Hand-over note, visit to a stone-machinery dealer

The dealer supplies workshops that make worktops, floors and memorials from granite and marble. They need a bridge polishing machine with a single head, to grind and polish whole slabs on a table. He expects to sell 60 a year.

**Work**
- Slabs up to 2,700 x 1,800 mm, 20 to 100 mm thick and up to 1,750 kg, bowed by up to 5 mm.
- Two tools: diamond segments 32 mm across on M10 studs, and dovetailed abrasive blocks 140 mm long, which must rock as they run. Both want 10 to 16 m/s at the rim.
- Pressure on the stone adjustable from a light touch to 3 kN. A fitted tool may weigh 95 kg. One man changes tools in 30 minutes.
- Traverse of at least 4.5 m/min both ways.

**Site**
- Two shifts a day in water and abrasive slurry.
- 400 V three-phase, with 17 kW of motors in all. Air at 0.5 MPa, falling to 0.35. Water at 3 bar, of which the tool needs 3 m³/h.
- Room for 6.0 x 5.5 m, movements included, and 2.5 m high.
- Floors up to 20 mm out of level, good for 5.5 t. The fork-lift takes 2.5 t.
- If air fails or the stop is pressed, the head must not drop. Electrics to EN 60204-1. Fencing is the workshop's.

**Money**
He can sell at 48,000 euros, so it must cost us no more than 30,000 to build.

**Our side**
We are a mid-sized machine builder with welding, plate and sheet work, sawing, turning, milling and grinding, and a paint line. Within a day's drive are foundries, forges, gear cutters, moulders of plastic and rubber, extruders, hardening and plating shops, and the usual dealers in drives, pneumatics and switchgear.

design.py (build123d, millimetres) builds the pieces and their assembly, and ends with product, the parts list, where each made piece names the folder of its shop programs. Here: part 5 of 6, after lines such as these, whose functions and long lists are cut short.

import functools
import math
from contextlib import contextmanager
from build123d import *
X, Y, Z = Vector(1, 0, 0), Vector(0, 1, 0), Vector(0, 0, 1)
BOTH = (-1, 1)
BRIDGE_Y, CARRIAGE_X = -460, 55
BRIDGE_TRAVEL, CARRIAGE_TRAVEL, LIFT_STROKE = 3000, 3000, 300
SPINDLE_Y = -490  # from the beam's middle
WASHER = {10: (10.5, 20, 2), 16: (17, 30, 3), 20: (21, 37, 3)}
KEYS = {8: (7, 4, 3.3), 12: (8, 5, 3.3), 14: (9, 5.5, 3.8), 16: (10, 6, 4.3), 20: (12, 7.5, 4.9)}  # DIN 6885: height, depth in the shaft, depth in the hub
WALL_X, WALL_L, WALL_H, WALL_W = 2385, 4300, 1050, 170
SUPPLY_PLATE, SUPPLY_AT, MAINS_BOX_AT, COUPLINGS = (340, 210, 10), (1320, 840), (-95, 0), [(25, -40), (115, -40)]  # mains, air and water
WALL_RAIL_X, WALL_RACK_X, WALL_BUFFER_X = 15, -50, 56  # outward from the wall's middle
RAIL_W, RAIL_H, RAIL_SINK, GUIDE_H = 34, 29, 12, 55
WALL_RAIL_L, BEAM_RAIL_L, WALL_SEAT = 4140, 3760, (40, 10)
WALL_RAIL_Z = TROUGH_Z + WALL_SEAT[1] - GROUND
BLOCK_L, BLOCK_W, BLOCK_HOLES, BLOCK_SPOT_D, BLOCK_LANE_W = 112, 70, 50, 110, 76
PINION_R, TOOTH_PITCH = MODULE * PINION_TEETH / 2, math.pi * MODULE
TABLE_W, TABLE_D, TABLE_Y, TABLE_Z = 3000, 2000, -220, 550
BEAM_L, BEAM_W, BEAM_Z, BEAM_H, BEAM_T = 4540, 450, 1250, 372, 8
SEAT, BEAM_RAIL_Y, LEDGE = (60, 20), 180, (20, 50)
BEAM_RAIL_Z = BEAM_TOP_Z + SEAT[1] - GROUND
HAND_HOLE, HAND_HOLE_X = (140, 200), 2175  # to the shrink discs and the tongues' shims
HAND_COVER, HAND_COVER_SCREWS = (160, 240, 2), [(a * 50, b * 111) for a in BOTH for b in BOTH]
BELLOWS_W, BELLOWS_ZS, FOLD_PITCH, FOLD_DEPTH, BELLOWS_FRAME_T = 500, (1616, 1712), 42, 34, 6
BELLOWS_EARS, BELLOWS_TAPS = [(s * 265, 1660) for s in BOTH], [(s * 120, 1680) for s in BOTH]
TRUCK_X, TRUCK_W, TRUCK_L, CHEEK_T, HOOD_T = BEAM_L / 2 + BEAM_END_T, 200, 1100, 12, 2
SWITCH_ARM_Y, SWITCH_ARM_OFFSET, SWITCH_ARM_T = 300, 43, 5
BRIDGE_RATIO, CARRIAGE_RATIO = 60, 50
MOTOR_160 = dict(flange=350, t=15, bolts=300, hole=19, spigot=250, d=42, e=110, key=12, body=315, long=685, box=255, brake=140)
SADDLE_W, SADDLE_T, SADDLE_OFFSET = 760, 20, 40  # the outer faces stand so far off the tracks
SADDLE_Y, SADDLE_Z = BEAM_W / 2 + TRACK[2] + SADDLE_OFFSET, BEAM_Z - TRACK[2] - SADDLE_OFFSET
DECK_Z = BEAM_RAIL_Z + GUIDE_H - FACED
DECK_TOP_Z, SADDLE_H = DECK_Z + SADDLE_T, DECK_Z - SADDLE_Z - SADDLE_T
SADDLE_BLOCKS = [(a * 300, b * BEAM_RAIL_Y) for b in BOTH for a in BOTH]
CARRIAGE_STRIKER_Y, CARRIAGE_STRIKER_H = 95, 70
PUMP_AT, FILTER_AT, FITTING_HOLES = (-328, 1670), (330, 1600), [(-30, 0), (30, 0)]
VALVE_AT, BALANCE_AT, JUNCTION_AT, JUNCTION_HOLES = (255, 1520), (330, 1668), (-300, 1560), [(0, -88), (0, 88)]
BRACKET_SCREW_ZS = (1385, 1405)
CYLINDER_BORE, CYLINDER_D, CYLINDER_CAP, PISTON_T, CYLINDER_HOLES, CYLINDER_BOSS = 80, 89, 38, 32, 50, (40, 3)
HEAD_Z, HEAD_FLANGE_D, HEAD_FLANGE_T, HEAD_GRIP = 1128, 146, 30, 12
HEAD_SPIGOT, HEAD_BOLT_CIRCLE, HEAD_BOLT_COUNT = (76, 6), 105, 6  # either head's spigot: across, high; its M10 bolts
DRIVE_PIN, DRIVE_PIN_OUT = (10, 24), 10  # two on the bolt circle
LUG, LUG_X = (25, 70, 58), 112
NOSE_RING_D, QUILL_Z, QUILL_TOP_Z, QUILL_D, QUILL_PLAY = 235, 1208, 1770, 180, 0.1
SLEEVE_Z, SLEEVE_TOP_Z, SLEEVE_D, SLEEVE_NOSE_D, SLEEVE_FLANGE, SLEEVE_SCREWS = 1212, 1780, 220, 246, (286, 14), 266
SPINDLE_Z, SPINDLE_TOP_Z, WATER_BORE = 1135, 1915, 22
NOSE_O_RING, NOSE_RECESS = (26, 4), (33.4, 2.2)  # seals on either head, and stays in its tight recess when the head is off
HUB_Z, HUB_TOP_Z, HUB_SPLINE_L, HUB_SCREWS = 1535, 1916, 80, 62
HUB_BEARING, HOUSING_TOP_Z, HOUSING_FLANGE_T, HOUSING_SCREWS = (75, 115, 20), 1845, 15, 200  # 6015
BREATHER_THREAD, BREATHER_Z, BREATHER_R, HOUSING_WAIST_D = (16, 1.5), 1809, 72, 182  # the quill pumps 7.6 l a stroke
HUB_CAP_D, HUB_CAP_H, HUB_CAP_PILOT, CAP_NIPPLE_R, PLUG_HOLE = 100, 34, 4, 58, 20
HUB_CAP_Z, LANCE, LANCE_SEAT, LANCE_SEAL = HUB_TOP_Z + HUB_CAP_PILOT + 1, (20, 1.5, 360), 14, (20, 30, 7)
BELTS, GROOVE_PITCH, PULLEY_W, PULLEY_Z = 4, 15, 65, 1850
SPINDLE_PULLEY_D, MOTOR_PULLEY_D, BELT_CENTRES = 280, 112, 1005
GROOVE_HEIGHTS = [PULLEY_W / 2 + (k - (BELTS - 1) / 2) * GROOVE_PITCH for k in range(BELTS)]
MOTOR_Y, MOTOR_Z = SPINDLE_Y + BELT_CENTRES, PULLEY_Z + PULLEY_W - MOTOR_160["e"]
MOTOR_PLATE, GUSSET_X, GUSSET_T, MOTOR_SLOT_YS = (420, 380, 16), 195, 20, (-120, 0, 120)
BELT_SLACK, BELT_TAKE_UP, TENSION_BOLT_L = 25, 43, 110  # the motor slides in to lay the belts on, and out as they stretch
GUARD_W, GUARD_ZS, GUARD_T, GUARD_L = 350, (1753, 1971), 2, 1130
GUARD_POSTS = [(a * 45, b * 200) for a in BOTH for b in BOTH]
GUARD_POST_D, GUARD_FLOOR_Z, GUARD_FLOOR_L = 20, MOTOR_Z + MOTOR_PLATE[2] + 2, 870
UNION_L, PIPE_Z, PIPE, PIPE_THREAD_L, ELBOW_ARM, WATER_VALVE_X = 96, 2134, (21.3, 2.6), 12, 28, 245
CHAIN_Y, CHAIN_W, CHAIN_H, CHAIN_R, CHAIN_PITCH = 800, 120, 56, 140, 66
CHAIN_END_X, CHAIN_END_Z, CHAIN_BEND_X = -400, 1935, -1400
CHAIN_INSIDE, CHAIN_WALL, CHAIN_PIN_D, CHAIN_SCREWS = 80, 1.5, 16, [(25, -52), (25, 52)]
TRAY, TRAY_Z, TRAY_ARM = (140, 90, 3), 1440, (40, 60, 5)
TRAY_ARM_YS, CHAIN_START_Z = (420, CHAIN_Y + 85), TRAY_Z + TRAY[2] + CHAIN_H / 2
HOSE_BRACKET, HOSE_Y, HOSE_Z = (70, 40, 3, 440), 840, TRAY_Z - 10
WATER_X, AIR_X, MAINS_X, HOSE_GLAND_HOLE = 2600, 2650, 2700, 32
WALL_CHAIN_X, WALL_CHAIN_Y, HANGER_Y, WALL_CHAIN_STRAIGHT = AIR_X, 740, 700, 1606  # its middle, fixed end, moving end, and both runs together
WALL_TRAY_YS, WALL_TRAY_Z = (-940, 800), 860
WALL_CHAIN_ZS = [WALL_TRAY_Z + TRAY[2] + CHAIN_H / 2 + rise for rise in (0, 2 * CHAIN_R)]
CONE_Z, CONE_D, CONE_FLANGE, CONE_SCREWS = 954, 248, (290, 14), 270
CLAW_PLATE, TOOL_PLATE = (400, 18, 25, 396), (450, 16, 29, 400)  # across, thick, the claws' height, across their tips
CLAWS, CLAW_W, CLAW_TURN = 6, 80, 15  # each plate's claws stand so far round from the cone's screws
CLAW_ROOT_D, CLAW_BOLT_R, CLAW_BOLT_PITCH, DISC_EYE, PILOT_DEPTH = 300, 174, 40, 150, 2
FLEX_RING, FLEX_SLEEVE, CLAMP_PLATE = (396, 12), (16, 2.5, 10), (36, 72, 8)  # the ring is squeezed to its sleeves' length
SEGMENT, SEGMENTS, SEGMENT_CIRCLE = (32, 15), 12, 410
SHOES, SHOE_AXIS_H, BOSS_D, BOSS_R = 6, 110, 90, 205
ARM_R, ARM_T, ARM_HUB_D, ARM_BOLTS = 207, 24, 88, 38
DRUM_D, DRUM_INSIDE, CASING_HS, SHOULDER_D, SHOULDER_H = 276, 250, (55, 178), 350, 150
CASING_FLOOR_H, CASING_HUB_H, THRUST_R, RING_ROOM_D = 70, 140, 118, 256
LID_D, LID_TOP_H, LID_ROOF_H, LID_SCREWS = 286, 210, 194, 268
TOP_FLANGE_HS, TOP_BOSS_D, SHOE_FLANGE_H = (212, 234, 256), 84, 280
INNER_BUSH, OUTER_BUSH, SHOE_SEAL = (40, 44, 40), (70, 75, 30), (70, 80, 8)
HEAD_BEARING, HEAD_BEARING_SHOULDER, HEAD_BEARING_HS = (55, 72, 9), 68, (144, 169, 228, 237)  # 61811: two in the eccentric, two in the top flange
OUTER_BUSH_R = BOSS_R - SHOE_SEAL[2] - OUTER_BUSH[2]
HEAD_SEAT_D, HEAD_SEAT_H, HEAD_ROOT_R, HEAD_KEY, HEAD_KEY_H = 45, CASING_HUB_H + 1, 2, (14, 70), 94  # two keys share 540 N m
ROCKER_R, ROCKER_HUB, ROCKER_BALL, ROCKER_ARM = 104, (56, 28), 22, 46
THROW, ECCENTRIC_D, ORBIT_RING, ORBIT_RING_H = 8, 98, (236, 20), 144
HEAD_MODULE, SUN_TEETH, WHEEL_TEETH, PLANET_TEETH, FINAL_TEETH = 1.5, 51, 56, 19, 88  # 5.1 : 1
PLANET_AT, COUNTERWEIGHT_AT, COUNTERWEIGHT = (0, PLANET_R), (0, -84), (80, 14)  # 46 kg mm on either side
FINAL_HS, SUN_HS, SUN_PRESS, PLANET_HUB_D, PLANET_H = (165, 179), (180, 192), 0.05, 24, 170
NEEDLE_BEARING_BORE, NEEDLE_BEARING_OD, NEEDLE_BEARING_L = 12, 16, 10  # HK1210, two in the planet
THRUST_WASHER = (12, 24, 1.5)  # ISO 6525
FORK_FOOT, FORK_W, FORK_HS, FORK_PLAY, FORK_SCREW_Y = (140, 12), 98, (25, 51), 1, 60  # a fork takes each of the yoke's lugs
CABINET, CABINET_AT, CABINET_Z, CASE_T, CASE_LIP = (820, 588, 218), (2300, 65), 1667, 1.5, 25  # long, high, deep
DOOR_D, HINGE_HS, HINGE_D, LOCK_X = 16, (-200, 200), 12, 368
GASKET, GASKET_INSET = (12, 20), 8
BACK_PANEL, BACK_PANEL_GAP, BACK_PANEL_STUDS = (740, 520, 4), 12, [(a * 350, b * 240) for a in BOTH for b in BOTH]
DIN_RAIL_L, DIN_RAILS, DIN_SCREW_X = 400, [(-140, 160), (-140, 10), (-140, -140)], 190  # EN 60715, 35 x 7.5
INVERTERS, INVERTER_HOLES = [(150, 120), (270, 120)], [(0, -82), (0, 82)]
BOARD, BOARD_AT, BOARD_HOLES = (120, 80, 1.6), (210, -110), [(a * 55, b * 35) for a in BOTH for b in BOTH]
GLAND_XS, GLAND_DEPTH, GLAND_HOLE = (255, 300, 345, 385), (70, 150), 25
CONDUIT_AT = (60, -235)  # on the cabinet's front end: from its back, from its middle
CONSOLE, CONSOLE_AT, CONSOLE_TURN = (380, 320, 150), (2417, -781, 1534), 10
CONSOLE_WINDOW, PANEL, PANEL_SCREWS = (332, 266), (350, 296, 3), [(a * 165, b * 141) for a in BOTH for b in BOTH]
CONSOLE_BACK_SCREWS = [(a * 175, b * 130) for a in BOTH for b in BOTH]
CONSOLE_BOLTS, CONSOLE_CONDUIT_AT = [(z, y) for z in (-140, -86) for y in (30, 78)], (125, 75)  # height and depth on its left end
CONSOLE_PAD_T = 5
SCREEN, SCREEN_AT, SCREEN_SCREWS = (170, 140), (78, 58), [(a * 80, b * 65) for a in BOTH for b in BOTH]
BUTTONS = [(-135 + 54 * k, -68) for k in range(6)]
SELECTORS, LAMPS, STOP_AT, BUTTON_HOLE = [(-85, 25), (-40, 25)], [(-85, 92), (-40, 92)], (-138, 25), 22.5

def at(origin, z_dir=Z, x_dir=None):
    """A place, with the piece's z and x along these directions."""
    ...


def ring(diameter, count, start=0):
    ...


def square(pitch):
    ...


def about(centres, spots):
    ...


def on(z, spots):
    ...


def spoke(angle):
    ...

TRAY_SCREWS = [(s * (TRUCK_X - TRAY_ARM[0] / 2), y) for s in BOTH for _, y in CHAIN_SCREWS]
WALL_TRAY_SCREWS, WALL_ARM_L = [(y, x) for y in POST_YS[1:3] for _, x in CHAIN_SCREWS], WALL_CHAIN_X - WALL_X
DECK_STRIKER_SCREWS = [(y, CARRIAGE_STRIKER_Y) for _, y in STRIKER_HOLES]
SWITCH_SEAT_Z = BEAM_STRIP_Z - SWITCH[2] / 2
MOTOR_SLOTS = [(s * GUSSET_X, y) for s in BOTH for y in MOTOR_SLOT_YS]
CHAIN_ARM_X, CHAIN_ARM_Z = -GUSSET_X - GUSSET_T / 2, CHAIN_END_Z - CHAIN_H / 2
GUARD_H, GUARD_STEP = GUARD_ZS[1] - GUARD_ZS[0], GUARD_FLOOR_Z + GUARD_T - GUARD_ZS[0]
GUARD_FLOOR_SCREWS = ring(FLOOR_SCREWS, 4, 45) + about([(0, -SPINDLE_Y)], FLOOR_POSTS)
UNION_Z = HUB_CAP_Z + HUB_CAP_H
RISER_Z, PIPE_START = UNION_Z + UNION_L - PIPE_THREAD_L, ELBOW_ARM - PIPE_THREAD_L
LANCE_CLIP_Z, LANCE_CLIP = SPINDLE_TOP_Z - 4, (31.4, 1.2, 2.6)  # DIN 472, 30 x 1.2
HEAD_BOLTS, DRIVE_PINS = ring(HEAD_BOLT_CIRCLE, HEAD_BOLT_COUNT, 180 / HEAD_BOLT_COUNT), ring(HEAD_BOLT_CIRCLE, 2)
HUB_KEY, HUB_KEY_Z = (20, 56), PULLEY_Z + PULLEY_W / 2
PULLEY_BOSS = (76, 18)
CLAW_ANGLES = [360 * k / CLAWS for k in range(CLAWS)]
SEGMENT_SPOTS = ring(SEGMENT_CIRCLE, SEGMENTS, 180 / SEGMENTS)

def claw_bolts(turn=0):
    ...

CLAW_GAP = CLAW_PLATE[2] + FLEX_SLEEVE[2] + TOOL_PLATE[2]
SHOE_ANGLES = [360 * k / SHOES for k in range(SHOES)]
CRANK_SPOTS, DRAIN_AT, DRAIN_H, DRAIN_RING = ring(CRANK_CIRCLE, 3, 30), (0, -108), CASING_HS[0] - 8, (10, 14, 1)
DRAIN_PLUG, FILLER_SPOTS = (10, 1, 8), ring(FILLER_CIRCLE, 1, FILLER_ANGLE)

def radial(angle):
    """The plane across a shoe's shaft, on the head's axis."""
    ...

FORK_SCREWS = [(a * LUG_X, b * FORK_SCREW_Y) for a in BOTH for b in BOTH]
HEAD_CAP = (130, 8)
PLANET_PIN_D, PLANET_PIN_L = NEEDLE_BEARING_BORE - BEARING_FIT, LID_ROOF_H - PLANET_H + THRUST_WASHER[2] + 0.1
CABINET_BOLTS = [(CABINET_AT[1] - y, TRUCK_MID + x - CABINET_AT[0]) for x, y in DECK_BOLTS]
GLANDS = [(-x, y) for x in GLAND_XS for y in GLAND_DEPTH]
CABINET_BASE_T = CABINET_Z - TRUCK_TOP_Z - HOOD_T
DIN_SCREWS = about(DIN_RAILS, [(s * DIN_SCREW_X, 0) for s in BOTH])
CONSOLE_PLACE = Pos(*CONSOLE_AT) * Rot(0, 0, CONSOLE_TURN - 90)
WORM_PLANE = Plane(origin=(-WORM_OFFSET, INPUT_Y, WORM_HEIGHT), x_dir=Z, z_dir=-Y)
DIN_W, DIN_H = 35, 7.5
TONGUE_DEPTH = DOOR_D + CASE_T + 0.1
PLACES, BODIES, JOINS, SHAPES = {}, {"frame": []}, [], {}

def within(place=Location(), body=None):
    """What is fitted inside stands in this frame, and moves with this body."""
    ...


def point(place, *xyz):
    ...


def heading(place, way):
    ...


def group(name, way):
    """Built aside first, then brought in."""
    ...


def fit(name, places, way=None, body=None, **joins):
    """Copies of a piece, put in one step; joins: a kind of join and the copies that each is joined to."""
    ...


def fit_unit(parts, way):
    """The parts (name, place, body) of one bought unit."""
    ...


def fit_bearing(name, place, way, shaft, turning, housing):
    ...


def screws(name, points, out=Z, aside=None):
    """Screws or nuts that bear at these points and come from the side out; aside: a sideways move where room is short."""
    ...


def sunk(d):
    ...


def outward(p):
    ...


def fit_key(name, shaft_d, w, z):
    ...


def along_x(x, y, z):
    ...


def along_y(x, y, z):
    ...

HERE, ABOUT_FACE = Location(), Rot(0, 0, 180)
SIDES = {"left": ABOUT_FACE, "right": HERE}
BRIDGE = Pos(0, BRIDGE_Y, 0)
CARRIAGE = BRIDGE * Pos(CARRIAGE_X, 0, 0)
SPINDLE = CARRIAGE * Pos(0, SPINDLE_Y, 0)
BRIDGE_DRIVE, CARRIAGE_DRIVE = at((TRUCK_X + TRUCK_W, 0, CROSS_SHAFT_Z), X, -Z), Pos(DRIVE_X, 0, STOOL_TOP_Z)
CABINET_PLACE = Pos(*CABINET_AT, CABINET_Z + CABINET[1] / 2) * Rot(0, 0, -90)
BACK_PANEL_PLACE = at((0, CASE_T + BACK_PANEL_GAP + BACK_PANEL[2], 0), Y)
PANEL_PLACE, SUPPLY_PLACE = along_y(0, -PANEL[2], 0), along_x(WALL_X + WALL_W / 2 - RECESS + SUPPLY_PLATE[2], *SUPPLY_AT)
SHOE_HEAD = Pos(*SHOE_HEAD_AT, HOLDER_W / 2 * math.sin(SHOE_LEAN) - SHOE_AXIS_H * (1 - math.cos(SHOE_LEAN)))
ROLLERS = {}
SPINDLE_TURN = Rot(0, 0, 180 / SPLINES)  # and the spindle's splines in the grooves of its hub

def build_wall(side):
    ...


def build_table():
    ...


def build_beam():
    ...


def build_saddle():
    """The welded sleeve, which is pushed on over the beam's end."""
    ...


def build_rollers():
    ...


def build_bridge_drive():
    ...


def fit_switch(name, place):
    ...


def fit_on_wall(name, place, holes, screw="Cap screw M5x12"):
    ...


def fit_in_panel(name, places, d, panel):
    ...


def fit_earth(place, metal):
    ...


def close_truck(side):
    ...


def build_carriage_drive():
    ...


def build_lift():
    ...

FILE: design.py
def build_spindle_drive():
    with group("hub", Z * 420):
        housing = fit("Hub housing", Pos(0, 0, SLEEVE_TOP_Z))
        fit_bearing("Hub bearing", Pos(0, 0, SLEEVE_TOP_Z), -Z * 40, ["Splined hub-1"], "hub", housing)
        hub = fit("Splined hub", Pos(0, 0, HUB_Z), -Z * 160, "hub")
        fit("Hub spacer", Pos(0, 0, SLEEVE_TOP_Z + HUB_BEARING[2]), Z * 140, "hub")
        fit_bearing("Hub bearing", Pos(0, 0, HOUSING_TOP_Z - HUB_BEARING[2]), Z * 120, hub, "hub", housing)
    screws("Cap screw M8x30", on(SLEEVE_TOP_Z + HOUSING_FLANGE_T, ring(HOUSING_SCREWS, 6)))
    screws("Breather", [(0, HOUSING_WAIST_D / 2, BREATHER_Z)], Y)
    fit("Guard floor", Pos(0, 0, GUARD_FLOOR_Z), Z * 400)
    screws("Button screw M6x10", on(GUARD_FLOOR_Z + GUARD_T, GUARD_FLOOR_SCREWS))
    with within(body="hub"):
        fit_key("Hub key", HUB_BEARING[0], HUB_KEY[0], HUB_KEY_Z)
        fit("Spindle pulley", Pos(0, 0, PULLEY_Z), Z * 150)
        fit("Lance seal", at((0, 0, LANCE_CLIP_Z), -Z), Z * 30, "spindle", press=["Spindle-1"])
        fit("Lance circlip", Pos(0, 0, LANCE_CLIP_Z), Z * 30, "spindle", snap=["Spindle-1"])
        with group("lance", Z * 400):
            cap = fit("Hub cap", Pos(0, 0, HUB_CAP_Z))
            fit("Water lance", Pos(0, 0, HUB_CAP_Z + LANCE_SEAT - LANCE[2]), -Z * 30, weld=cap)
            fit("Angled grease nipple", at((0, -HUB_CAP_D / 2, HUB_CAP_Z + HUB_CAP_H / 2), -Y, Z), -Y * 20)
        screws("Cap screw M6x50", on(UNION_Z, ring(HUB_SCREWS, 4, 45)))
    fit_unit([("Rotary union", Pos(0, 0, UNION_Z), None), ("Union rotor", Pos(0, 0, UNION_Z), "hub")], Z * 30)
    with within(Pos(0, BELT_CENTRES, MOTOR_Z)):
        with group("main motor", Y * 700):
            fit("Motor plate", HERE)
            fit_unit([("Main motor", HERE, None), ("Main motor shaft", HERE, "main rotor")], -Z * 130)
            for spot in on(-MOTOR_160["t"], ring(MOTOR_160["bolts"], 4, 45)):
                fit("Washer M16", at(spot, -Z), outward(Vector(spot)))
                screws("Bolt M16x35", [Vector(spot) - Z * WASHER[16][2]], -Z, outward)
            with within(Pos(0, 0, PULLEY_Z - MOTOR_Z), "main rotor"):
                fit("Motor pulley", HERE, Z * 100)
                screws("Set screw M8x12", [(MOTOR_160["d"] / 2 - KEYS[12][1] + KEYS[12][0] + 12, 0, -PULLEY_BOSS[1] / 2)], X)
        fit("Washer M10", [Pos(x, y, MOTOR_PLATE[2]) for x, y in MOTOR_SLOTS], Z * 20)
        screws("Bolt M10x35", on(MOTOR_PLATE[2] + WASHER[10][2], MOTOR_SLOTS))
        screws("Nut M10", [(s * GUSSET_X, SADDLE_Y - MOTOR_Y, MOTOR_PLATE[2] / 2) for s in BOTH], -Y)
        screws(f"Bolt M10x{TENSION_BOLT_L}", [(s * GUSSET_X, -MOTOR_PLATE[1] / 2 - TENSION_BOLT_L, MOTOR_PLATE[2] / 2) for s in BOTH], -Y)
    fit("Belt", [Pos(0, 0, PULLEY_Z + h) for h in GROOVE_HEIGHTS], "wound")  # laid on with the motor slid forward, then tensioned
    with group("guard", Z * 450):
        top = fit("Guard top", Pos(0, 0, GUARD_ZS[1]))
        skirt = fit("Guard skirt", Pos(0, 0, GUARD_ZS[0]), -Z * 30, weld=top)
        fit("Guard back", along_y(0, GUARD_L, GUARD_ZS[0] + GUARD_STEP), Y * 30, weld=top + skirt)
    screws("Button screw M8x16", on(GUARD_ZS[1] + GUARD_T, about([(0, -SPINDLE_Y)], GUARD_POSTS)))
    fit("Hole plug", Pos(0, -CAP_NIPPLE_R, GUARD_ZS[1] + GUARD_T), Z * 20, snap=top)
    fit("Water riser", Pos(0, 0, RISER_Z), Z * 30)
    fit("Elbow", Pos(0, 0, PIPE_Z), Z * 30)
    fit("Water pipe", along_x(PIPE_START, 0, PIPE_Z), X * 220)
    fit("Water valve", Pos(WATER_VALVE_X, 0, PIPE_Z), X * 30)


CLAW_PLATE_Z = CONE_Z + PILOT_DEPTH  # its back
FLEX_RING_Z = CLAW_PLATE_Z - CLAW_PLATE[1] - CLAW_PLATE[2] - FLEX_SLEEVE[2] / 2  # its middle
TOOL_PLATE_Z = CLAW_PLATE_Z - CLAW_PLATE[1] - CLAW_GAP - TOOL_PLATE[1]
TOOL_Z = TOOL_PLATE_Z - SEGMENT[1]


def fit_clamps(turn, out, bolt):
    """Plates and bolts on the side out of the flex ring, for the claws on its other side."""
    z = FLEX_RING_Z + out.Z * FLEX_SLEEVE[2] / 2
    fit("Clamp plate", [at(spoke(angle + turn) * CLAW_BOLT_R + Z * z, out, spoke(angle + turn)) for angle in CLAW_ANGLES], out * 30)
    screws(bolt, on(z + out.Z * CLAMP_PLATE[2], claw_bolts(turn)), out)


def build_disc_head():
    between = 180 / CLAWS
    fit("Head seal", Pos(0, 0, (HEAD_Z + HEAD_SPIGOT[1] + SPINDLE_Z + NOSE_RECESS[1]) / 2), -Z * 50)
    with group("disc head", -Z * 40):
        with within(Rot(0, 0, -CLAW_TURN)):
            fit("Tool plate", Pos(0, 0, TOOL_PLATE_Z) * Rot(0, 0, between))
            fit("Diamond segment", [at((x, y, TOOL_PLATE_Z), -Z, Vector(-y, x)) for x, y in SEGMENT_SPOTS], -Z * 20)
            fit("Cushion", Pos(0, 0, TOOL_PLATE_Z + TOOL_PLATE[1] - PILOT_DEPTH), Z * 40)
            with group("flex ring", Z * 50):
                fit("Flex ring", Pos(0, 0, FLEX_RING_Z - FLEX_RING[1] / 2))
                fit("Flex sleeve", [Pos(x, y, FLEX_RING_Z - FLEX_SLEEVE[2] / 2) for x, y in claw_bolts() + claw_bolts(between)], Z * 20)
                fit_clamps(0, -Z, "Bolt M10x80")
            fit_clamps(between, Z, "Bolt M10x35")
            fit("Claw plate", at((0, 0, CLAW_PLATE_Z), -Z), Z * 70)
            screws("Lock nut M10", on(CLAW_PLATE_Z, claw_bolts()))
        fit("Head cone", Pos(0, 0, CONE_Z), Z * 40)
        fit("Cap screw M8x30", [Pos(x, y, CONE_Z + CONE_FLANGE[1]) for x, y in ring(CONE_SCREWS, 6)], Z * 180)
    screws("Bolt M10x25", on(HEAD_Z - HEAD_GRIP, HEAD_BOLTS), -Z)


def shoe_swing(angle):
    """How far the ring holds a shoe's rocker pin aside."""
    return math.degrees(math.asin(THROW * math.sin(math.radians(angle)) / ROCKER_ARM))


def shoe_frame(angle):
    """z runs outward along a shoe's shaft, y up its rocker pin."""
    return Pos(0, 0, SHOE_AXIS_H) * radial(angle).location * Rot(0, 0, shoe_swing(angle))


def slipper_frame(angle):
    """x runs outward along a slot of the ring."""
    return Rot(0, 0, angle) * Pos(ROCKER_R, -THROW * math.sin(math.radians(angle)), ORBIT_RING_H + ORBIT_RING[1] / 2)


def fit_head_bearing(k, way, housing):
    fit_bearing("Head bearing", Pos(0, 0, HEAD_BEARING_HS[k]), way * 40, ["Head shaft-1"], "shoe head", housing)


def build_planet():
    washer, wide = THRUST_WASHER[2], NEEDLE_BEARING_L
    with group("planet on its pin", -Z * 50):
        with within(Rot(0, 0, -90), "planet"):
            pinion = fit("Planet pinion", Pos(0, 0, SUN_HS[0]) * Rot(0, 0, 180 / PLANET_TEETH))
            fit("Planet wheel", Pos(0, 0, SUN_HS[0]), Z * 30, press=pinion)
            for h, way in ((PLANET_H + 0.5, -Z), (LID_ROOF_H - washer - wide - 0.7, Z)):
                cup, _ = fit_unit([("Planet bearing cup", Pos(0, 0, h), None), ("Planet bearing needles", Pos(0, 0, h), "shoe head")], way * 20)
                JOINS.append([cup, *pinion, "press"])
        fit("Thrust washer", Pos(0, 0, LID_ROOF_H - PLANET_PIN_L), -Z * 20)
        fit("Planet pin", at((0, 0, LID_ROOF_H), -Z), -Z * 50)
        fit("Thrust washer", Pos(0, 0, LID_ROOF_H - washer), Z * 20)


def build_shoe_head():
    casing = fit("Head casing", Pos(0, 0, SHOE_AXIS_H))
    fit("Drain ring", at((*DRAIN_AT, DRAIN_H), -Z), -Z * 20)
    screws("Drain plug", [(*DRAIN_AT, DRAIN_H - DRAIN_RING[2])], -Z)
    for k, angle in enumerate(SHOE_ANGLES, 1):
        with within(shoe_frame(angle)):
            fit("Inner bush", Pos(0, 0, THRUST_R + 1), Z * 100, press=casing)
            fit("Outer bush", Pos(0, 0, OUTER_BUSH_R), Z * 50, press=casing)
            fit("Shoe seal", at((0, 0, BOSS_R), -Z), Z * 20, press=casing)
            with within(body=f"shoe {k}"):
                fit("Thrust collar", Pos(0, 0, ROCKER_R), Y.rotate(Axis.Z, -shoe_swing(angle)) * 110)
                fit("Shoe shaft", Pos(0, 0, ROCKER_R), Z * 130)
                fit("Rocker pin", at((0, 0, ROCKER_R), Y, X), Y * 80)
                fit("Shoe arm", Pos(0, 0, ARM_R), Z * 130)
                screws("Arm bolt M8x35", on(ARM_R + ARM_T, square(ARM_BOLTS)))
    for k, spot in enumerate(CRANK_SPOTS, 1):
        fit("Inner bush", Pos(*spot, CASING_HUB_H - INNER_BUSH[2]), Z * 90, press=casing)
        fit("Idler crank", Pos(*spot, ORBIT_RING_H), Z * 90, f"crank {k}")
    with group("ring with its slippers", Z * 50):
        fit("Orbit ring", Pos(THROW, 0, ORBIT_RING_H), body="orbit ring")
        for k, angle in enumerate(SHOE_ANGLES, 1):
            fit("Slipper", slipper_frame(angle), spoke(angle) * 50, f"slipper {k}")
    fit("Lower head spacer", Pos(0, 0, CASING_HUB_H), Z * 50)
    with within(body="eccentric"), group("eccentric", Z * 60):
        gear = fit("Eccentric gear", Pos(0, 0, FINAL_HS[0]))
        fit_head_bearing(0, -Z, gear)
        fit("Middle head spacer", Pos(0, 0, HEAD_BEARING_HS[0] + HEAD_BEARING[2]), Z * 40, "shoe head")
        fit_head_bearing(1, Z, gear)
    with group("head lid", Z * 60):
        lid = fit("Head lid", Pos(0, 0, CASING_HS[1]))
        fit("Lid seal", at((0, 0, LID_TOP_H), -Z), Z * 20, press=lid)
        sun = fit("Fixed gear", Pos(0, 0, SUN_HS[0]) * Rot(0, 0, -90), -Z * 90, "top flange")
        fit("Counterweight", at((*COUNTERWEIGHT_AT, LID_ROOF_H), -Z), -Z * 40)
        screws("Countersunk screw M8x25", [(*COUNTERWEIGHT_AT, LID_ROOF_H - COUNTERWEIGHT[1] + sunk(8))], -Z)
        with within(Pos(*PLANET_AT, 0)):
            build_planet()
    screws("Countersunk screw M6x45", on(LID_TOP_H - sunk(6), ring(LID_SCREWS, 6, 30)))
    fit("Grease filler plug", [Pos(x, y, LID_TOP_H) for x, y in FILLER_SPOTS], Z * 20)
    fit("Upper head spacer", Pos(0, 0, HEAD_BEARING_HS[1] + HEAD_BEARING[2]), Z * 60)
    with within(body="top flange"):
        with group("top flange", Z * 50):
            flange = fit("Top flange", Pos(0, 0, TOP_FLANGE_HS[0]), press=sun)
            for k in (3, 2):
                fit_head_bearing(k, -Z, flange)
            fit("Top seal", at((0, 0, TOP_FLANGE_HS[2]), -Z), Z * 20, press=flange)
        fit("Reaction fork", [along_x(s * LUG_X - LUG[0] / 2, 0, TOP_FLANGE_HS[1]) for s in BOTH], Z * 30)
        screws("Cap screw M8x30", on(TOP_FLANGE_HS[1] + FORK_FOOT[1], FORK_SCREWS))
    with group("head shaft", Z * 260):
        fit("Head shaft", Pos(0, 0, HEAD_SEAT_H), press=casing)
        for turn in SIDES.values():
            with within(turn):
                fit_key("Head key", HEAD_SEAT_D, HEAD_KEY[0], HEAD_KEY_H)
    fit("Head cap", at((0, 0, CASING_HS[0]), -Z), -Z * 60)
    fit("Head nut", at((0, 0, CASING_HS[0] - HEAD_CAP[1]), -Z), -Z * 60)


# Switchgear on the top-hat rails: rail, places along it, and width, height, depth, poles
SWITCHGEAR = {"Main breaker": (0, [-135], (72, 90, 76, 3)), "Circuit breaker": (0, [-60, 0], (54, 82, 72, 3)),
              "Power supply": (0, [75], (56, 100, 110, 4)), "Safety relay": (0, [135], (23, 100, 112, 3)),
              "Contactor": (1, [-145, -85, -25], (55, 86, 98, 3)), "Controller": (1, [95], (175, 100, 80, 14)),
              "Terminal row": (2, [-25], (250, 50, 46, 20)), "Overload relay": (2, [140], (45, 76, 90, 3))}


def build_cabinet():
    long, high, deep = CABINET
    fit("Cabinet base", Pos(0, 0, -high / 2 - CABINET_BASE_T), Z * 60)
    with group("cabinet", Z * 100):
        shell = fit("Cabinet shell", HERE)
        for s, name, z in ((-1, "Cabinet floor", -high / 2), (1, "Cabinet roof", high / 2 - CASE_T)):
            end = fit(name, Pos(0, 0, z), s * Z * 30, weld=shell)
            fit("Cabinet lip", along_y(0, deep, s * (high / 2 - CASE_T - CASE_LIP / 2)), Y * 30, weld=shell + end)
        fit("Hinge pin half", [Pos(*DOOR_HINGE, h) for h in HINGE_HS], -X * 30, weld=shell)
        for place in (CABINET_EARTH, HINGE_EARTH):
            fit_earth(place, shell)
        fit("Weld boss", [at((x, CASE_T, z), Y) for x, z in BACK_PANEL_STUDS], Y * 250, weld=shell)
        fit_in_panel("Gland", [*[at((x, y, -high / 2), -Z) for x, y in GLANDS], at((long / 2, *CONDUIT_AT), X)], GLAND_HOLE, CASE_T)
    fit("Cap screw M8x25", [Pos(x, y, CASE_T - high / 2) for x, y in CABINET_BOLTS], [Z * 60, Y * 250])
    with within(BACK_PANEL_PLACE):
        with group("back panel", Z * 260):
            fit("Back panel", Pos(0, 0, -BACK_PANEL[2]))
            rails = fit("DIN rail", [Pos(x, y, 0) for x, y in DIN_RAILS], Z * 20)
            screws("Button screw M4x6", on(1, DIN_SCREWS))
            for name, (rail, xs, _) in SWITCHGEAR.items():
                fit(name, [Pos(DIN_RAILS[rail][0] + x, DIN_RAILS[rail][1], DIN_H) for x in xs], Z * 130, snap=[rails[rail]])
            for spot in INVERTERS:
                fit_on_wall("Inverter", Pos(*spot, 0), INVERTER_HOLES, "Button screw M4x10")
            fit("Standoff", [Pos(x, y, 0) for x, y in about([BOARD_AT], BOARD_HOLES)], Z * 20)
            fit("Interface board", Pos(*BOARD_AT, 10), Z * 20)
            screws("Cap screw M3x6", on(10 + BOARD[2], about([BOARD_AT], BOARD_HOLES)))
        screws("Cap screw M6x12", on(0, BACK_PANEL_STUDS))
    with group("door", [Z * 25, -X * 16, Y * 60]), within(body="door"):  # it is hung open, then shut and locked
        door = fit("Cabinet door", Pos(0, deep, 0))
        fit("Door edge", [Pos(0, deep, z) for z in (-high / 2, high / 2 - CASE_T)], -Y * 30, weld=door)
        fit_earth(DOOR_EARTH, door)
        fit("Hinge socket half", [Pos(*DOOR_HINGE, h) for h in HINGE_HS], -X * 30, weld=door)
        fit("Door gasket", along_y(0, deep + DOOR_D - CASE_T, 0), -Y * 30, glue=door)
        with within(LOCK_PLACE):
            fit_unit([("Door lock", HERE, None), ("Lock knob", HERE, "lock")], Z * 40)
            fit("Panel nut M22", at((0, 0, -CASE_T), -Z), -Z * 30)
            with within(body="lock"):
                fit("Lock tongue", at((0, 0, -TONGUE_DEPTH), -Z), -Z * 20)
                screws("Cap screw M6x12", [(0, 0, -TONGUE_DEPTH - 3)], -Z)


DOOR_HINGE, LOCK_PLACE = (-(CABINET[0] + HINGE_D) / 2, CABINET[2] - 7), at((LOCK_X, CABINET[2] + DOOR_D, 0), Y, X)
CABINET_EARTH, HINGE_EARTH = (at((CASE_T - CABINET[0] / 2, y, -120), X, -Z) for y in (100, 170))
DOOR_EARTH, WALL_EARTH = at((-340, CABINET[2] + DOOR_D - CASE_T, -120), -Y, -Z), Pos(40, 60, 0) * ABOUT_FACE
BRIDGE_EARTH, CARRIAGE_EARTH = at((TRUCK_X, 385, 1470), -X, Z), at((-310, 660, CHAIN_ARM_Z), Z, Y)
CONSOLE_GLAND = at((-CONSOLE[0] / 2, *CONSOLE_CONDUIT_AT[::-1]), -X)


def build_console():
    long, high, deep = CONSOLE
    with group("button box", X * 100):
        shell = fit("Console shell", HERE)
        fit("Clinch nut M4", [at((x, deep - CASE_T, z), -Y) for x, z in CONSOLE_BACK_SCREWS], -Y * 10, press=shell)
        fit("Console pad", along_x(CASE_T - long / 2, 0, 0), -Z * 180, weld=shell)
        for s, z in ((-1, -high / 2), (1, high / 2 - CASE_T)):
            fit("Console end", Pos(0, 0, z), s * Z * 30, weld=shell)
        with within(PANEL_PLACE):
            fit("Console panel", Pos(0, 0, -PANEL[2]), Z * 20)
            screws("Button screw M4x10", on(0, PANEL_SCREWS))
            screws("Nut M4", on(-PANEL[2] - CASE_T, PANEL_SCREWS), -Z, lambda p: -2 * outward(p) - Z * deep)
            for name, spots in (("Selector", BUTTONS), ("Push button", SELECTORS), ("Signal lamp", LAMPS), ("Stop button", [STOP_AT])):
                fit_in_panel(name, [Pos(x, y, 0) for x, y in spots], 22, PANEL[2])
            fit("Screen", Pos(*SCREEN_AT, 0), Z * 60)
            screws("Cap screw M3x8", on(-PANEL[2], about([SCREEN_AT], SCREEN_SCREWS)), -Z)
        fit_in_panel("Gland", [CONSOLE_GLAND], GLAND_HOLE, CASE_T)
    screws("Cap screw M6x16", [(CASE_T + CONSOLE_PAD_T - long / 2, y, z) for z, y in CONSOLE_BOLTS], X, lambda p: X * 160 + Y * 120)
    fit("Console back", at((0, deep, 0), Y), Y * 30)
    screws("Button screw M4x6", [(x, deep + CASE_T, z) for x, z in CONSOLE_BACK_SCREWS], Y)


def build_wall_chain():
    fit("Wall tray", at((WALL_CHAIN_X, 0, WALL_TRAY_Z), Y), X * 200)
    screws("Cap screw M5x12", [(WALL_CHAIN_X + x, y, WALL_TRAY_Z + TRAY[2]) for y, x in WALL_TRAY_SCREWS])
    brackets = []
    for body, y, z, length in zip(("frame", "bridge"), (WALL_CHAIN_Y, BRIDGE_Y + HANGER_Y), WALL_CHAIN_ZS, (16, 12)):
        with within(at((WALL_CHAIN_X, y, z), Z, Y), body):
            brackets += fit("Chain bracket", along_y(0, 0, 0), Z * 100)
            screws(f"Cap screw M6x{length}", on(3 - CHAIN_H / 2, CHAIN_SCREWS))
    screws("Lock nut M6", [(WALL_CHAIN_X + x, WALL_CHAIN_Y + y, WALL_TRAY_Z) for y, x in CHAIN_SCREWS], -Z)
    fit("Wall chain", along_x(WALL_CHAIN_X, WALL_CHAIN_Y, WALL_CHAIN_ZS[0]), [-Y * 40, Z * 95, X * 200], snap=brackets)

def build_machine():
    for side, turn in SIDES.items():
        with within(turn * Pos(WALL_X, 0, 0)):
            build_wall(side)
    with within(SUPPLY_PLACE):
        fit_earth(WALL_EARTH, ["Supply plate-1"])
        fit_on_wall("Mains isolator", Pos(*MAINS_BOX_AT, 0), JUNCTION_HOLES)
        for spot in COUPLINGS:
            fit_on_wall("Hose coupling", Pos(*spot, 0), FITTING_HOLES)
    with within(BRIDGE, "bridge"):
        with group("bridge", Z * 300):
            build_beam()
            with within(Pos(CARRIAGE_X, 0, 0), "carriage"):
                with group("saddle", X * 2800):
                    build_saddle()
                fit("Carriage striker", at((0, CARRIAGE_STRIKER_Y, DECK_Z - CARRIAGE_STRIKER_H / 2), Z, Y), [X * 450, Z * 100])
                screws("Cap screw M8x30", on(DECK_TOP_Z, about(SADDLE_BLOCKS, square(BLOCK_HOLES)) + DECK_STRIKER_SCREWS))
                build_rollers()
            build_bridge_drive()
        for (side, turn), s in zip(SIDES.items(), BOTH):
            with within(turn):
                close_truck(side)
                with within(at((HAND_HOLE_X, 0, BEAM_Z), -Z)):
                    fit("Hand hole cover", HERE, [Z * 60, -X * 300])
                    screws("Button screw M5x10", on(HAND_COVER[2], HAND_COVER_SCREWS), aside=lambda p: Z * 60 - X * 300)
                saddle = s * CARRIAGE_X + SADDLE_W / 2
                with group(f"{side} bellows", Z * 150):
                    cloth = fit(f"{side.capitalize()} bellows", Pos(saddle, 0, BELLOWS_ZS[0]))
                    fit("Inner bellows frame", along_x(saddle, 0, BELLOWS_ZS[0]), -X * 20, "carriage", glue=cloth)
                    fit("Outer bellows frame", along_x(BEAM_L / 2 - BELLOWS_FRAME_T, 0, BELLOWS_ZS[0]), X * 20, glue=cloth)
                with within(body="carriage"):
                    screws("Cap screw M5x12", [(saddle + BELLOWS_FRAME_T, y, z) for y, z in BELLOWS_EARS], X)
                screws("Button screw M5x25", [(TRUCK_X, y, z) for y, z in BELLOWS_TAPS], X)
        with within(Pos(CARRIAGE_X, 0, 0), "carriage"):
            build_carriage_drive()
            fit_on_wall("Lift valve", at((VALVE_AT[0], SADDLE_Y, VALVE_AT[1]), Y), FITTING_HOLES)
            fit_on_wall("Oil pump", along_y(PUMP_AT[0], -SADDLE_Y, PUMP_AT[1]), FITTING_HOLES)
            fit_on_wall("Air filter", at((FILTER_AT[0], SADDLE_Y, FILTER_AT[1]), Y), FITTING_HOLES)
            fit_on_wall("Balance regulator", at((BALANCE_AT[0], SADDLE_Y, BALANCE_AT[1]), Y), FITTING_HOLES)
            fit_on_wall("Junction box", at((JUNCTION_AT[0], SADDLE_Y, JUNCTION_AT[1]), Y), JUNCTION_HOLES)
            for wall, switch in zip(BOTH, ("Proximity switch", "Limit switch")):
                for s in BOTH:
                    with within(at((s * SADDLE_W / 2, wall * (SADDLE_Y - SADDLE_T / 2), SWITCH_SEAT_Z), Z, s * X)):
                        fit("Switch bracket", along_y(0, 0, 0), X * 30)
                        screws("Cap screw M5x12", [(SWITCH_ARM_T, 0, z - SWITCH_SEAT_Z) for z in BRACKET_SCREW_ZS], X)
                        fit_switch(switch, Pos(8, 0, 0))
            with within(Pos(0, SPINDLE_Y, 0)):
                build_lift()
                build_spindle_drive()
                with within(SPINDLE_TURN, "spindle"):
                    build_disc_head()
        fit("Chain tray", along_x(0, CHAIN_Y, TRAY_Z), Y * 200)
        screws("Cap screw M5x12", on(TRAY_Z + TRAY[2], about([(0, CHAIN_Y)], TRAY_SCREWS)))
        brackets = []
        for body, x, z, length in (("bridge", CHAIN_END_X, CHAIN_START_Z, 16), ("carriage", CARRIAGE_X + CHAIN_END_X, CHAIN_END_Z, 12)):
            with within(Pos(x, CHAIN_Y, z), body):
                brackets += fit("Chain bracket", along_y(0, 0, 0), Z * 100)
                screws(f"Cap screw M6x{length}", on(3 - CHAIN_H / 2, CHAIN_SCREWS))
        screws("Lock nut M6", on(TRAY_Z, about([(CHAIN_END_X, CHAIN_Y)], CHAIN_SCREWS)), -Z)
        fit("Drag chain", along_y(CHAIN_END_X, CHAIN_Y, CHAIN_START_Z), [-X * 40, Z * 120, Y * 200], snap=brackets)
        for name, xs, d in (("Hose gland", [WATER_X], HOSE_GLAND_HOLE), ("Gland", [AIR_X, MAINS_X], GLAND_HOLE)):
            fit_in_panel(name, [at((x, HOSE_Y, HOSE_Z - HOSE_BRACKET[2]), -Z) for x in xs], d, HOSE_BRACKET[2])
        with within(CABINET_PLACE):
            build_cabinet()
        with within(CONSOLE_PLACE):
            build_console()
    build_wall_chain()
    with within(Pos(0, TABLE_Y, 0)):
        build_table()
    with within(SHOE_HEAD, "shoe head"), group("shoe head", Z * 600):
        build_shoe_head()


# ---- Materials and finishes

YELLOW, HEAD_YELLOW, SLATE, PALE = "#dcc22a paint", "#f0cc0c paint", "#45445a paint", "#bfd2e4 paint"
RED, GREEN, BLACK = "#d00c16 paint", "#8cc4c4 paint", "#141418 paint"
S235, DC01, C45, CRMO, STAINLESS = "mild steel S235", "steel DC01", "steel C45", "alloy steel 42CrMo4", "stainless steel 304"
MADE = [
    (S235, YELLOW, "Wall plinth, Plinth end, Wall sill, Middle wall panel, Outer wall panel, Wall header, Wall end, Wall cap, Wall post, "
                   "Anchor pocket, Anchor pad, Fork tube, Supply plate, Wall tray arm, Wall tray"),
    (S235, SLATE, "Rail beam foot, Rail beam web, Rail beam rib, Rail bed, Wall rail seat, Trough side, Rail beam end, Buffer block, Limit cam, Cabinet base"),
    (S235, BLACK, "Table rail, Table joist, Middle table tie, Outer table tie, Table bearer, Table leg, Table foot, Dog, Yoke, Reaction lug, "
                  "Reaction fork, Switch bracket, Switch arm, Truck striker, Carriage striker"),
    (S235, PALE, "Beam web, Beam flange, Diaphragm, Roller track, Beam band, Beam rib, Rail seat, Rack ledge, Inner cheek, Outer cheek, Beam end, "
                 "Beam tongue, Truck sole, Mirrored truck sole, Truck bulkhead, Truck deck, Tray arm, Chain tray, Hose bracket, Chain hanger, "
                 "Torque tube, Shaft plug, Pinion cover"),
    (S235, RED, "Saddle front, Saddle back, Saddle bottom, Saddle deck, Roller cover, Motor gusset, Motor plate, Chain arm, Guard post, Floor post, "
                "Box floor, Box side, Box front, Box lid, Reducer stool"),
    (S235, "zinc steel", "Inner bellows frame, Outer bellows frame, End washer, Clamp plate, Flex sleeve, Back panel, Counterweight"),
    (S235, "#a06a2c paint", "Head cap"),
    (S235, GREEN, "Console pad, Console bracket"),
    (DC01, PALE, "Truck hood, Truck hatch, Hand hole cover, Guard skirt, Guard top, Guard back, Guard floor"),
    (DC01, GREEN, "Cabinet shell, Cabinet roof, Cabinet floor, Cabinet lip, Cabinet door, Door edge, Console shell, Console end, Console back"),
    ("structural steel S355", "blackened steel", "Idle stub, Driven stub"),
    (STAINLESS, "stainless steel", "Wall dog strip, Beam dog strip, Gauge plate, Console panel, Pipe post, Water riser, Water pipe, Water lance, Hub cap"),
    (C45, "steel", "Rack"),
    (C45, "blackened steel", "Carriage shaft, Pinion spacer, Truck spacer, Stool spacer, Hub spacer, Quill cap, Thrust collar, Idler crank, "
                             "Lower head spacer, Middle head spacer, Upper head spacer"),
    (C45, "chrome", "Quill, Nose ring, Head flange, Roller axle"),
    (CRMO, "nickel", "Spindle"),
    (CRMO, "steel", "Splined hub, Shoe shaft, Rocker pin"),
    (CRMO, HEAD_YELLOW, "Head shaft"),
    ("case-hardening steel 16MnCr5", "blackened steel", "Pinion, Fixed gear, Planet wheel, Planet pinion, Eccentric gear, Slipper"),
    ("case-hardening steel 16MnCr5", "steel", "Planet pin"),
    ("cast iron", "#4a3a3e paint", "Quill sleeve"),
    ("cast iron", "blackened steel", "Hub housing, Spindle pulley, Motor pulley"),
    ("ductile iron", "#6b6052 paint", "Head cone"),
    ("ductile iron", "zinc steel", "Claw plate, Tool plate"),
    ("cast iron", HEAD_YELLOW, "Head casing, Head lid, Top flange"),
    ("ductile iron", HEAD_YELLOW, "Shoe arm"),
    ("phosphor bronze", "bronze", "Orbit ring"),
    ("rubber NBR", "black rubber", "Flex ring, Cushion, Truck wiper"),
    ("pine", "pine", "Slat"),
    ("FR4", "green plastic", "Interface board"),
]
FASTENERS = {"Cap screw": "ISO4762", "Button screw": "ISO7380", "Countersunk screw": "ISO10642", "Set screw": "ISO4026", "Bolt": "ISO4017",
             "Painted bolt": "ISO4017", "Arm bolt": "ISO4017", "Stud": "ROD", "Nut": "ISO4032", "Lock nut": "ISO7040",
             "Clinch nut": "CLINCH", "Washer": "ISO7089"}
PAINTED_OVER = {"Painted bolt": RED, "Arm bolt": HEAD_YELLOW, "Stud": "blackened steel"}
MOTOR_PAINT, RACE = "#8fa9c4 paint", ("bearing steel", "ground steel")
# What is sold as a unit: its parts, each with material, finish and grams
BOUGHT = {
    f"profile rail 35, {WALL_RAIL_L} long, with two sealed carriages of 49.5 kN": {"Wall rail": (*RACE, 25700), "Wall rail block": (*RACE, 1450)},
    f"profile rail 35, {BEAM_RAIL_L} long, with two sealed carriages of 49.5 kN": {"Beam rail": (*RACE, 23700), "Beam rail block": (*RACE, 1450)},
    "IEC induction motor 90S B5, 1.1 kW, 1420 rpm, 400 V, with 1024-line encoder":
        {"Bridge motor": ("aluminium", MOTOR_PAINT, 10000), "Bridge motor shaft": (C45, "steel", 4500)},
    "IEC induction motor 80 B5, 0.75 kW, 1400 rpm, 400 V, with 1024-line encoder":
        {"Carriage motor": ("aluminium", MOTOR_PAINT, 7300), "Carriage motor shaft": (C45, "steel", 3200)},
    "IEC induction motor 160L B5, 15 kW, 1460 rpm, 400 V, with a spring-applied 100 N m brake, its 400 V rectifier and a hand release":
        {"Main motor": ("cast iron", "#a8842c paint", 114000), "Main motor shaft": (C45, "steel", 36000)},
    f"worm reducer size 75, {BRIDGE_RATIO}:1, hollow shaft 30, 190 N m":
        {"Bridge reducer": ("aluminium", MOTOR_PAINT, 5200), "Bridge worm wheel": ("bronze", "bronze", 2700), "Bridge worm": (C45, "steel", 1100)},
    f"worm reducer size 75, {CARRIAGE_RATIO}:1, hollow shaft 30, 180 N m":
        {"Carriage reducer": ("aluminium", MOTOR_PAINT, 5200), "Carriage worm wheel": ("bronze", "bronze", 2700), "Carriage worm": (C45, "steel", 1100)},
    f"round-body air cylinder {CYLINDER_BORE} x {LIFT_STROKE}, long rod ending in M16 x 1.5, with a pilot check valve on the rod side and a reed switch":
        {"Lift cylinder": ("aluminium", "anodised aluminium", 2400), "Piston rod": ("chromed steel C45", "chrome", 2400)},
    "ball bearing 6206-2RS, 30 x 62 x 16": {"Shaft bearing inner ring": (*RACE, 65), "Shaft bearing outer ring": (*RACE, 135)},
    "ball bearing 6015-2RS, 75 x 115 x 20": {"Hub bearing inner ring": (*RACE, 220), "Hub bearing outer ring": (*RACE, 420)},
    "ball bearing 61811, 55 x 72 x 9": {"Head bearing inner ring": (*RACE, 32), "Head bearing outer ring": (*RACE, 51)},
    "drawn cup needle bearing HK1210, 12 x 16 x 10": {"Planet bearing cup": (*RACE, 2.5), "Planet bearing needles": (*RACE, 2.1)},
    "sealed spherical roller bearing BS2-2313-2RS, 65 x 140 x 56": {"Upper bearing inner ring": (*RACE, 1250), "Upper bearing outer ring": (*RACE, 2900)},
    "cylindrical roller bearing NU 313, 65 x 140 x 33": {"Lower bearing inner ring": (*RACE, 600), "Lower bearing outer ring": (*RACE, 1650)},
    "track roller bearing NUTR 20, 20 x 52 x 25": {"Roller inner ring": (*RACE, 70), "Roller": (*RACE, 250)},
    "rotary union for water G3/4, 10 bar, 1500 rpm": {"Rotary union": ("brass", "#39485a paint", 620), "Union rotor": (STAINLESS, "stainless steel", 280)},
    "weld-on bullet hinge 12 x 80": {"Hinge pin half": (S235, GREEN, 42), "Hinge socket half": (S235, GREEN, 28)},
    "quarter-turn cabinet lock M22 with keyed wing knob and detent": {"Door lock": ("zinc", "chrome", 35), "Lock knob": ("zinc", "chrome", 25)},
    "tongue 32 for a quarter-turn lock": {"Lock tongue": (S235, "zinc steel", 18)},
    "bellows of coated fabric, 500 x 96, to 3500 long, left": {"Left bellows": ("fabric", "#c00e22 plastic", 4200)},
    "bellows of coated fabric, 500 x 96, to 3500 long, right": {"Right bellows": ("fabric", "#c00e22 plastic", 4200)},
    "drag chain 45 x 80, bend radius 140": {"Drag chain": ("PA6", "black plastic", 2600)},
    "drag chain 45 x 80, bend radius 140, 31 links": {"Wall chain": ("PA6", "black plastic", 2100)},
    "end bracket for a drag chain 45 x 80": {"Chain bracket": ("PA6", "black plastic", 45)},
    "V-belt XPA 2632": {"Belt": ("rubber", "black rubber", 290)},
    "rubber buffer 30 x 30, stud M8": {"Buffer": ("rubber NBR", "black rubber", 42)},
    "diamond grinding segment 32 x 15, stud M10": {"Diamond segment": ("sintered steel", "#3c3630 paint", 95)},
    "rod wiper 180 x 194 x 8, NBR": {"Quill wiper": ("rubber NBR", "black rubber", 45)},
    "rotary shaft seal 80 x 100 x 10 with dust lip, NBR": {"Nose seal": ("rubber NBR", "black rubber", 38)},
    "rotary shaft seal 70 x 80 x 8 with dust lip, NBR": {"Shoe seal": ("rubber NBR", "black rubber", 16)},
    "rotary shaft seal 48 x 62 x 8, NBR": {"Quill cap seal": ("rubber NBR", "black rubber", 16)},
    "rotary shaft seal 72 x 85 x 8 with dust lip, NBR": {"Lid seal": ("rubber NBR", "black rubber", 24)},
    "rotary shaft seal 60 x 72 x 8 with dust lip, NBR": {"Top seal": ("rubber NBR", "black rubber", 18)},
    "rod seal 20 x 30 x 7, NBR, steel case": {"Lance seal": ("rubber NBR", "black rubber", 5)},
    "internal circlip DIN 472 140 x 4": {"Circlip": ("spring steel", "blackened steel", 105)},
    "internal circlip DIN 472 30 x 1.2, stainless": {"Lance circlip": ("stainless spring steel 301", "stainless steel", 2)},
    "flat sealing ring DIN 7603 10 x 14 x 1, copper": {"Drain ring": ("copper", "copper", 0.7)},
    "self-locking slotted nut M65 x 2": {"Upper spindle nut": (C45, "blackened steel", 200)},
    "self-locking round nut M50 x 1.5 with face holes, stainless": {"Nose nut": (STAINLESS, "stainless steel", 140)},
    "self-locking slotted nut M45 x 1.5, stainless": {"Head nut": (STAINLESS, "stainless steel", 120)},
    "hexagon nut ISO 8673 M16 x 1.5": {"Rod nut": (C45, "zinc steel", 33)},
    "parallel key DIN 6885 A 8 x 7 x 28": {"Short key": (C45, "steel", 11)},
    "parallel key DIN 6885 A 8 x 7 x 50": {"Long key": (C45, "steel", 21)},
    "parallel key DIN 6885 A 14 x 9 x 70": {"Head key": (C45, "steel", 66)},
    "parallel key DIN 6885 A 16 x 10 x 50": {"Spindle key": (C45, "steel", 58)},
    "parallel key DIN 6885 A 20 x 12 x 56": {"Hub key": (C45, "steel", 97)},
    "wrapped bush 40 x 44 x 40": {"Inner bush": ("bronze", "bronze", 80)},
    "wrapped bush 70 x 75 x 30": {"Outer bush": ("bronze", "bronze", 130)},
    "thrust washer ISO 6525 12 x 24 x 1.5, bronze": {"Thrust washer": ("bronze", "bronze", 4.4)},
    "screw plug DIN910 M10x1, steel, hexagon head 10": {"Drain plug": (S235, HEAD_YELLOW, 12)},
    "taper screw plug DIN906 M16x1.5, steel, hexagon socket 8": {"Grease filler plug": (S235, "blackened steel", 12)},
    "shrink disc 36 x 72, clamp ring for a 30 shaft, 570 N m": {"Shrink disc": (CRMO, "blackened steel", 480)},
    "slotted shims 35 x 30, pack of 1 mm, stainless": {"Rack shim": (STAINLESS, "stainless steel", 7)},
    "slotted shims 75 x 75, pack of 1 mm, stainless": {"Tongue shim": (STAINLESS, "stainless steel", 37)},
    "grease nipple M6, DIN 71412 A, straight": {"Grease nipple": (S235, "zinc steel", 3.1)},
    "grease nipple M6, DIN 71412 C, 90 degrees": {"Angled grease nipple": (S235, "zinc steel", 8.3)},
    "metering oil fitting M6 for a 4 tube": {"Oil fitting": ("brass", "brass", 10)},
    "sintered bronze breather M16 x 1.5": {"Breather": ("bronze", "bronze", 35)},
    "hole plug 20 mm, flat head 24, panel 0.8 to 3.2": {"Hole plug": ("PA6", "black plastic", 1.3)},
    "pipe elbow G1/2": {"Elbow": (STAINLESS, "stainless steel", 95)},
    "angle ball valve G1/2 with hose tail and lever": {"Water valve": ("brass", "chrome", 240)},
    "inductive proximity switch 25 x 25 x 50, 10 mm, 24 V PNP": {"Proximity switch": ("PBT-GF30", "#e8b414 plastic", 70)},
    "inductive proximity switch 25 x 25 x 50, 10 mm, 24 V PNP, normally closed": {"Limit switch": ("PBT-GF30", "black plastic", 70)},
    "wall-mounted hose coupling G1/2": {"Hose coupling": ("aluminium", "anodised aluminium", 380)},
    "hand oil pump 0.25 l": {"Oil pump": ("aluminium", "#c8d4e4 paint", 750)},
    "spring-fed lubricator 20 ml, outlet behind": {"Lubricator": ("aluminium", BLACK, 110)},
    "air filter G3/8 with pressure switch": {"Air filter": ("aluminium", "grey paint", 320)},
    "5/3 solenoid valve G1/4 for two pressures, vented centre, with throttles, both coils at one end, 24 V 4.8 W": {"Lift valve": ("aluminium", "anodised aluminium", 340)},
    "relieving precision air regulator G1/4 with gauge, 0.1 to 6 bar": {"Balance regulator": ("aluminium", "grey paint", 380)},
    "panel pressure gauge 50, 0 to 10 bar": {"Gauge": (STAINLESS, "chrome", 120)},
    "panel air regulator M30 x 1.5, 0.3 to 4 bar, with return flow": {"Regulator": ("aluminium", "black plastic", 190)},
    "3/2 toggle air valve M12": {"Toggle valve": ("brass", "chrome", 45)},
    "junction box 120 x 160 x 80, IP65, with terminals": {"Junction box": ("PC", "grey plastic", 450)},
    "lockable mains isolator 400 V 63 A in a box 120 x 160 x 80, IP65, with the mains inlet's terminals": {"Mains isolator": ("PC", "grey plastic", 750)},
    "frequency inverter 400 V 1.5 kW, 4.1 A, with safe torque off": {"Inverter": ("PC-ABS V0", "dark grey plastic", 1400)},
    "main breaker 3-pole 400 V 40 A, curve D": {"Main breaker": ("PA6 V0", "white plastic", 480)},
    "circuit breaker 3-pole 400 V 6 A": {"Circuit breaker": ("PA6 V0", "white plastic", 350)},
    "rail power supply, 400 V in, 24 V 5 A out": {"Power supply": ("aluminium", "aluminium", 600)},
    "safety relay 24 V, two channels": {"Safety relay": ("PA6 V0", "yellow plastic", 190)},
    "contactor 400 V 32 A, coil 24 V": {"Contactor": ("PA6 V0", "dark grey plastic", 540)},
    "thermal overload relay 400 V, 14 to 20 A": {"Overload relay": ("PA6 V0", "dark grey plastic", 260)},
    "PLC 24 V, 36 inputs with two counters, 24 outputs": {"Controller": ("PC-ABS V0", "light grey plastic", 610)},
    "row of 20 rail terminals, 10 mm2, six of them for earth": {"Terminal row": ("PA6 V0", "grey plastic", 400)},
    "top-hat rail EN 60715 35 x 7.5 x 400": {"DIN rail": (DC01, "zinc steel", 135)},
    "touch screen 7 inch, 24 V 8 W, with four M3 inserts": {"Screen": ("PC-ABS", "#2a2436 plastic", 600)},
    "selector switch 22 mm, three positions": {"Selector": ("PA6", "black plastic", 45)},
    "push button 22 mm, 1 NO": {"Push button": ("PA6", "black plastic", 37)},
    "signal lamp 22 mm, 24 V": {"Signal lamp": ("PC", "#5a1018 plastic", 25)},
    "latching mushroom stop button, M22 barrel, 2 NC": {"Stop button": ("PA6", "red plastic", 70)},
    "cable gland M25 x 1.5, with an insert to suit its cables": {"Gland": ("PA6", "black plastic", 16)},
    "cable gland M32 x 1.5, for 18 to 25": {"Hose gland": ("PA6", "black plastic", 28)},
    "push-in rubber grommet for a 30 hole, 24 inside": {"Grommet": ("rubber NBR", "black rubber", 8)},
    "weld-on earth stud M6 x 10 with flange": {"Earth stud": (S235, "copper", 5)},
    "serrated lock washer DIN 6798 A 6.4": {"Lock washer": ("spring steel", "zinc steel", 0.3)},
    "crimp ring terminal M6, 4 to 6 mm2": {"Ring terminal": ("copper", "zinc steel", 3)},
    f"self-adhesive soft EPDM foam strip {GASKET[0]} x {GASKET[1]}, 2.7 m": {"Door gasket": ("foam", "black rubber", 70)},
    "brass standoff M3 x 10, male and female": {"Standoff": ("brass", "brass", 2)},
    "flanged weld boss M6, 12 x 12": {"Weld boss": (S235, GREEN, 8)},
    **{f"panel nut M{d} x 1.5": {f"Panel nut M{d}": ("PA6", "black plastic", d // 8)} for d in (12, 22, 25, 30, 32, 52)},
}
FLEXIBLE = ("Belt", "Drag chain", "Wall chain", "Left bellows", "Right bellows")


def copies(name, part):
    SHAPES[name] = part
    return [Compound.cast(part.wrapped.Moved(place.wrapped)) for place in PLACES[name]]


def piece_list():
    pieces = {"Head seal": {"bought": "ORING {}x{}".format(*NOSE_O_RING)}, "Drive pin": {"bought": "ISO2338 {}x{}".format(*DRIVE_PIN)}}
    for material, finish, names in MADE:
        pieces.update({name: {"folder": name.lower().replace(" ", "_"), "material": material, "finish": finish} for name in names.split(", ")})
    for sold_as, parts in BOUGHT.items():
        pieces.update({name: {"bought": sold_as, "material": material, "finish": finish, "grams": grams} for name, (material, finish, grams) in parts.items()})
    for name, part in SHAPES.items():
        kind, _, size = name.rpartition(" ")
        if name not in pieces:
            pieces[name] = {"bought": f"{FASTENERS[kind]} {size}", **({"finish": PAINTED_OVER[kind]} if kind in PAINTED_OVER else {})}
        elif part.features["threads"]:
            pieces[name]["threads"] = part.features["threads"]
    for name in FLEXIBLE:
        pieces[name]["flexible"] = True
    return pieces


# ---- Motion

def joint(name, kind, on_body, moves, place, axis=Z, **more):
    return {"name": name, "type": kind, "on": on_body, "moves": moves, "at": point(place, 0, 0, 0), "axis": heading(place, axis), **more}


BRIDGE_RANGE = [s * BRIDGE_TRAVEL / 2 - BRIDGE_Y for s in BOTH]
CARRIAGE_RANGE = [s * CARRIAGE_TRAVEL / 2 - CARRIAGE_X for s in BOTH]


def joint_list():
    joints = [
        joint("bridge", "slide", "frame", "bridge", BRIDGE * Pos(WALL_X + WALL_RAIL_X, 0, WALL_RAIL_Z + RAIL_H), Y, range=BRIDGE_RANGE),
        joint("carriage", "slide", "bridge", "carriage", CARRIAGE * Pos(0, -BEAM_RAIL_Y, BEAM_RAIL_Z + RAIL_H), X, range=CARRIAGE_RANGE),
        joint("lift", "slide", "carriage", "quill", SPINDLE * Pos(0, 0, QUILL_Z), -Z, range=[0, LIFT_STROKE]),
        joint("spindle", "hinge", "quill", "spindle", SPINDLE * Pos(0, 0, QUILL_Z)),  # anticlockwise from above, so that the union's drag tightens its thread
        joint("hub", "hinge", "carriage", "hub", SPINDLE * Pos(0, 0, SLEEVE_TOP_Z)),
        joint("main rotor", "hinge", "carriage", "main rotor", CARRIAGE * Pos(0, MOTOR_Y, MOTOR_Z)),
        joint("door", "hinge", "bridge", "door", BRIDGE * CABINET_PLACE * Pos(*DOOR_HINGE, 0), range=[0, 205], after={"lock": 90}, lifts_off=True),
        joint("lock", "hinge", "door", "lock", BRIDGE * CABINET_PLACE * LOCK_PLACE, range=[0, 90], holds_by=["Lock knob-1", "Door lock-1"]),
        joint("shoe head", "slide", "frame", "shoe head", SHOE_HEAD, range=[0, 100], loose=True),
        joint("top flange", "hinge", "shoe head", "top flange", SHOE_HEAD * Pos(0, 0, HEAD_BEARING_HS[3])),
        joint("planet", "hinge", "shoe head", "planet", SHOE_HEAD * Pos(*PLANET_AT, SUN_HS[0])),
        joint("eccentric", "hinge", "shoe head", "eccentric", SHOE_HEAD * Pos(0, 0, FINAL_HS[0])),
        joint("orbit ring", "hinge", "eccentric", "orbit ring", SHOE_HEAD * Pos(THROW, 0, ORBIT_RING_H)),
    ]
    for axis, place in (("bridge", BRIDGE * BRIDGE_DRIVE), ("carriage", CARRIAGE * CARRIAGE_DRIVE)):
        joints += [joint(f"{axis} shaft", "hinge", axis, f"{axis} shaft", place), joint(f"{axis} rotor", "hinge", axis, f"{axis} rotor", place * WORM_PLANE.location)]
    joints += [joint(f"roller {k}", "hinge", "carriage", f"roller {k}", place) for k, place in ROLLERS.items()]
    joints += [joint(f"crank {k}", "hinge", "shoe head", f"crank {k}", SHOE_HEAD * Pos(*spot, CASING_HUB_H)) for k, spot in enumerate(CRANK_SPOTS, 1)]
    joints += [joint(f"shoe {k}", "hinge", "shoe head", f"shoe {k}", SHOE_HEAD * shoe_frame(angle) * Pos(0, 0, THRUST_R)) for k, angle in enumerate(SHOE_ANGLES, 1)]
    joints += [joint(f"slipper {k}", "slide", "orbit ring", f"slipper {k}", SHOE_HEAD * slipper_frame(angle), X) for k, angle in enumerate(SHOE_ANGLES, 1)]
    return joints


def loop_list():
    cranks = [{"between": ["orbit ring", f"crank {k}"], "at": point(SHOE_HEAD, x + THROW, y, ORBIT_RING_H + ORBIT_RING[1] / 2), "axis": [0, 0, 1]}
              for k, (x, y) in enumerate(CRANK_SPOTS, 1)]
    balls = [{"between": [f"slipper {k}", f"shoe {k}"], "type": "slot", "along": [0, 0, 1],
              "at": point(SHOE_HEAD * shoe_frame(angle), 0, ROCKER_ARM, ROCKER_R), "axis": heading(HERE, spoke(angle))} for k, angle in enumerate(SHOE_ANGLES, 1)]
    return cranks + balls


def couple_list():
    """Each train is listed from its axis back to the motor that drives it. In use the shoe head's casing turns, and its top flange stands"""
    per_mm = math.degrees(1 / PINION_R)
    return [
        {"follows": "bridge shaft", "drive": "bridge", "ratio": -per_mm, "between": ["Pinion-2", "Rack-2"]},  # Pinion-1 runs on Rack-1 likewise
        {"follows": "bridge rotor", "drive": "bridge shaft", "ratio": BRIDGE_RATIO, "between": ["Bridge worm-1", "Bridge worm wheel-1"], "unit": True},
        {"follows": "carriage shaft", "drive": "carriage", "ratio": -per_mm, "between": ["Pinion-3", "Rack-3"]},
        {"follows": "carriage rotor", "drive": "carriage shaft", "ratio": CARRIAGE_RATIO, "between": ["Carriage worm-1", "Carriage worm wheel-1"], "unit": True},
        {"follows": "hub", "drive": "spindle", "ratio": 1, "between": ["Splined hub-1", "Spindle-1"]},  # a sliding spline, not gears
        {"follows": "main rotor", "drive": "hub", "between": ["Motor pulley-1", "Spindle pulley-1"], "belt": "Belt-1"},  # all four belts pull
        {"follows": "planet", "drive": "top flange", "ratio": -SUN_TEETH / WHEEL_TEETH, "between": ["Planet wheel-1", "Fixed gear-1"]},
        {"follows": "eccentric", "drive": "planet", "ratio": -PLANET_TEETH / FINAL_TEETH, "between": ["Eccentric gear-1", "Planet pinion-1"]},
    ]



def run(body, place, *corners):
    """A length of cable that is tied to a body, from corner to corner."""
    return [(body, (place * Pos(*corner)).position) for corner in corners]
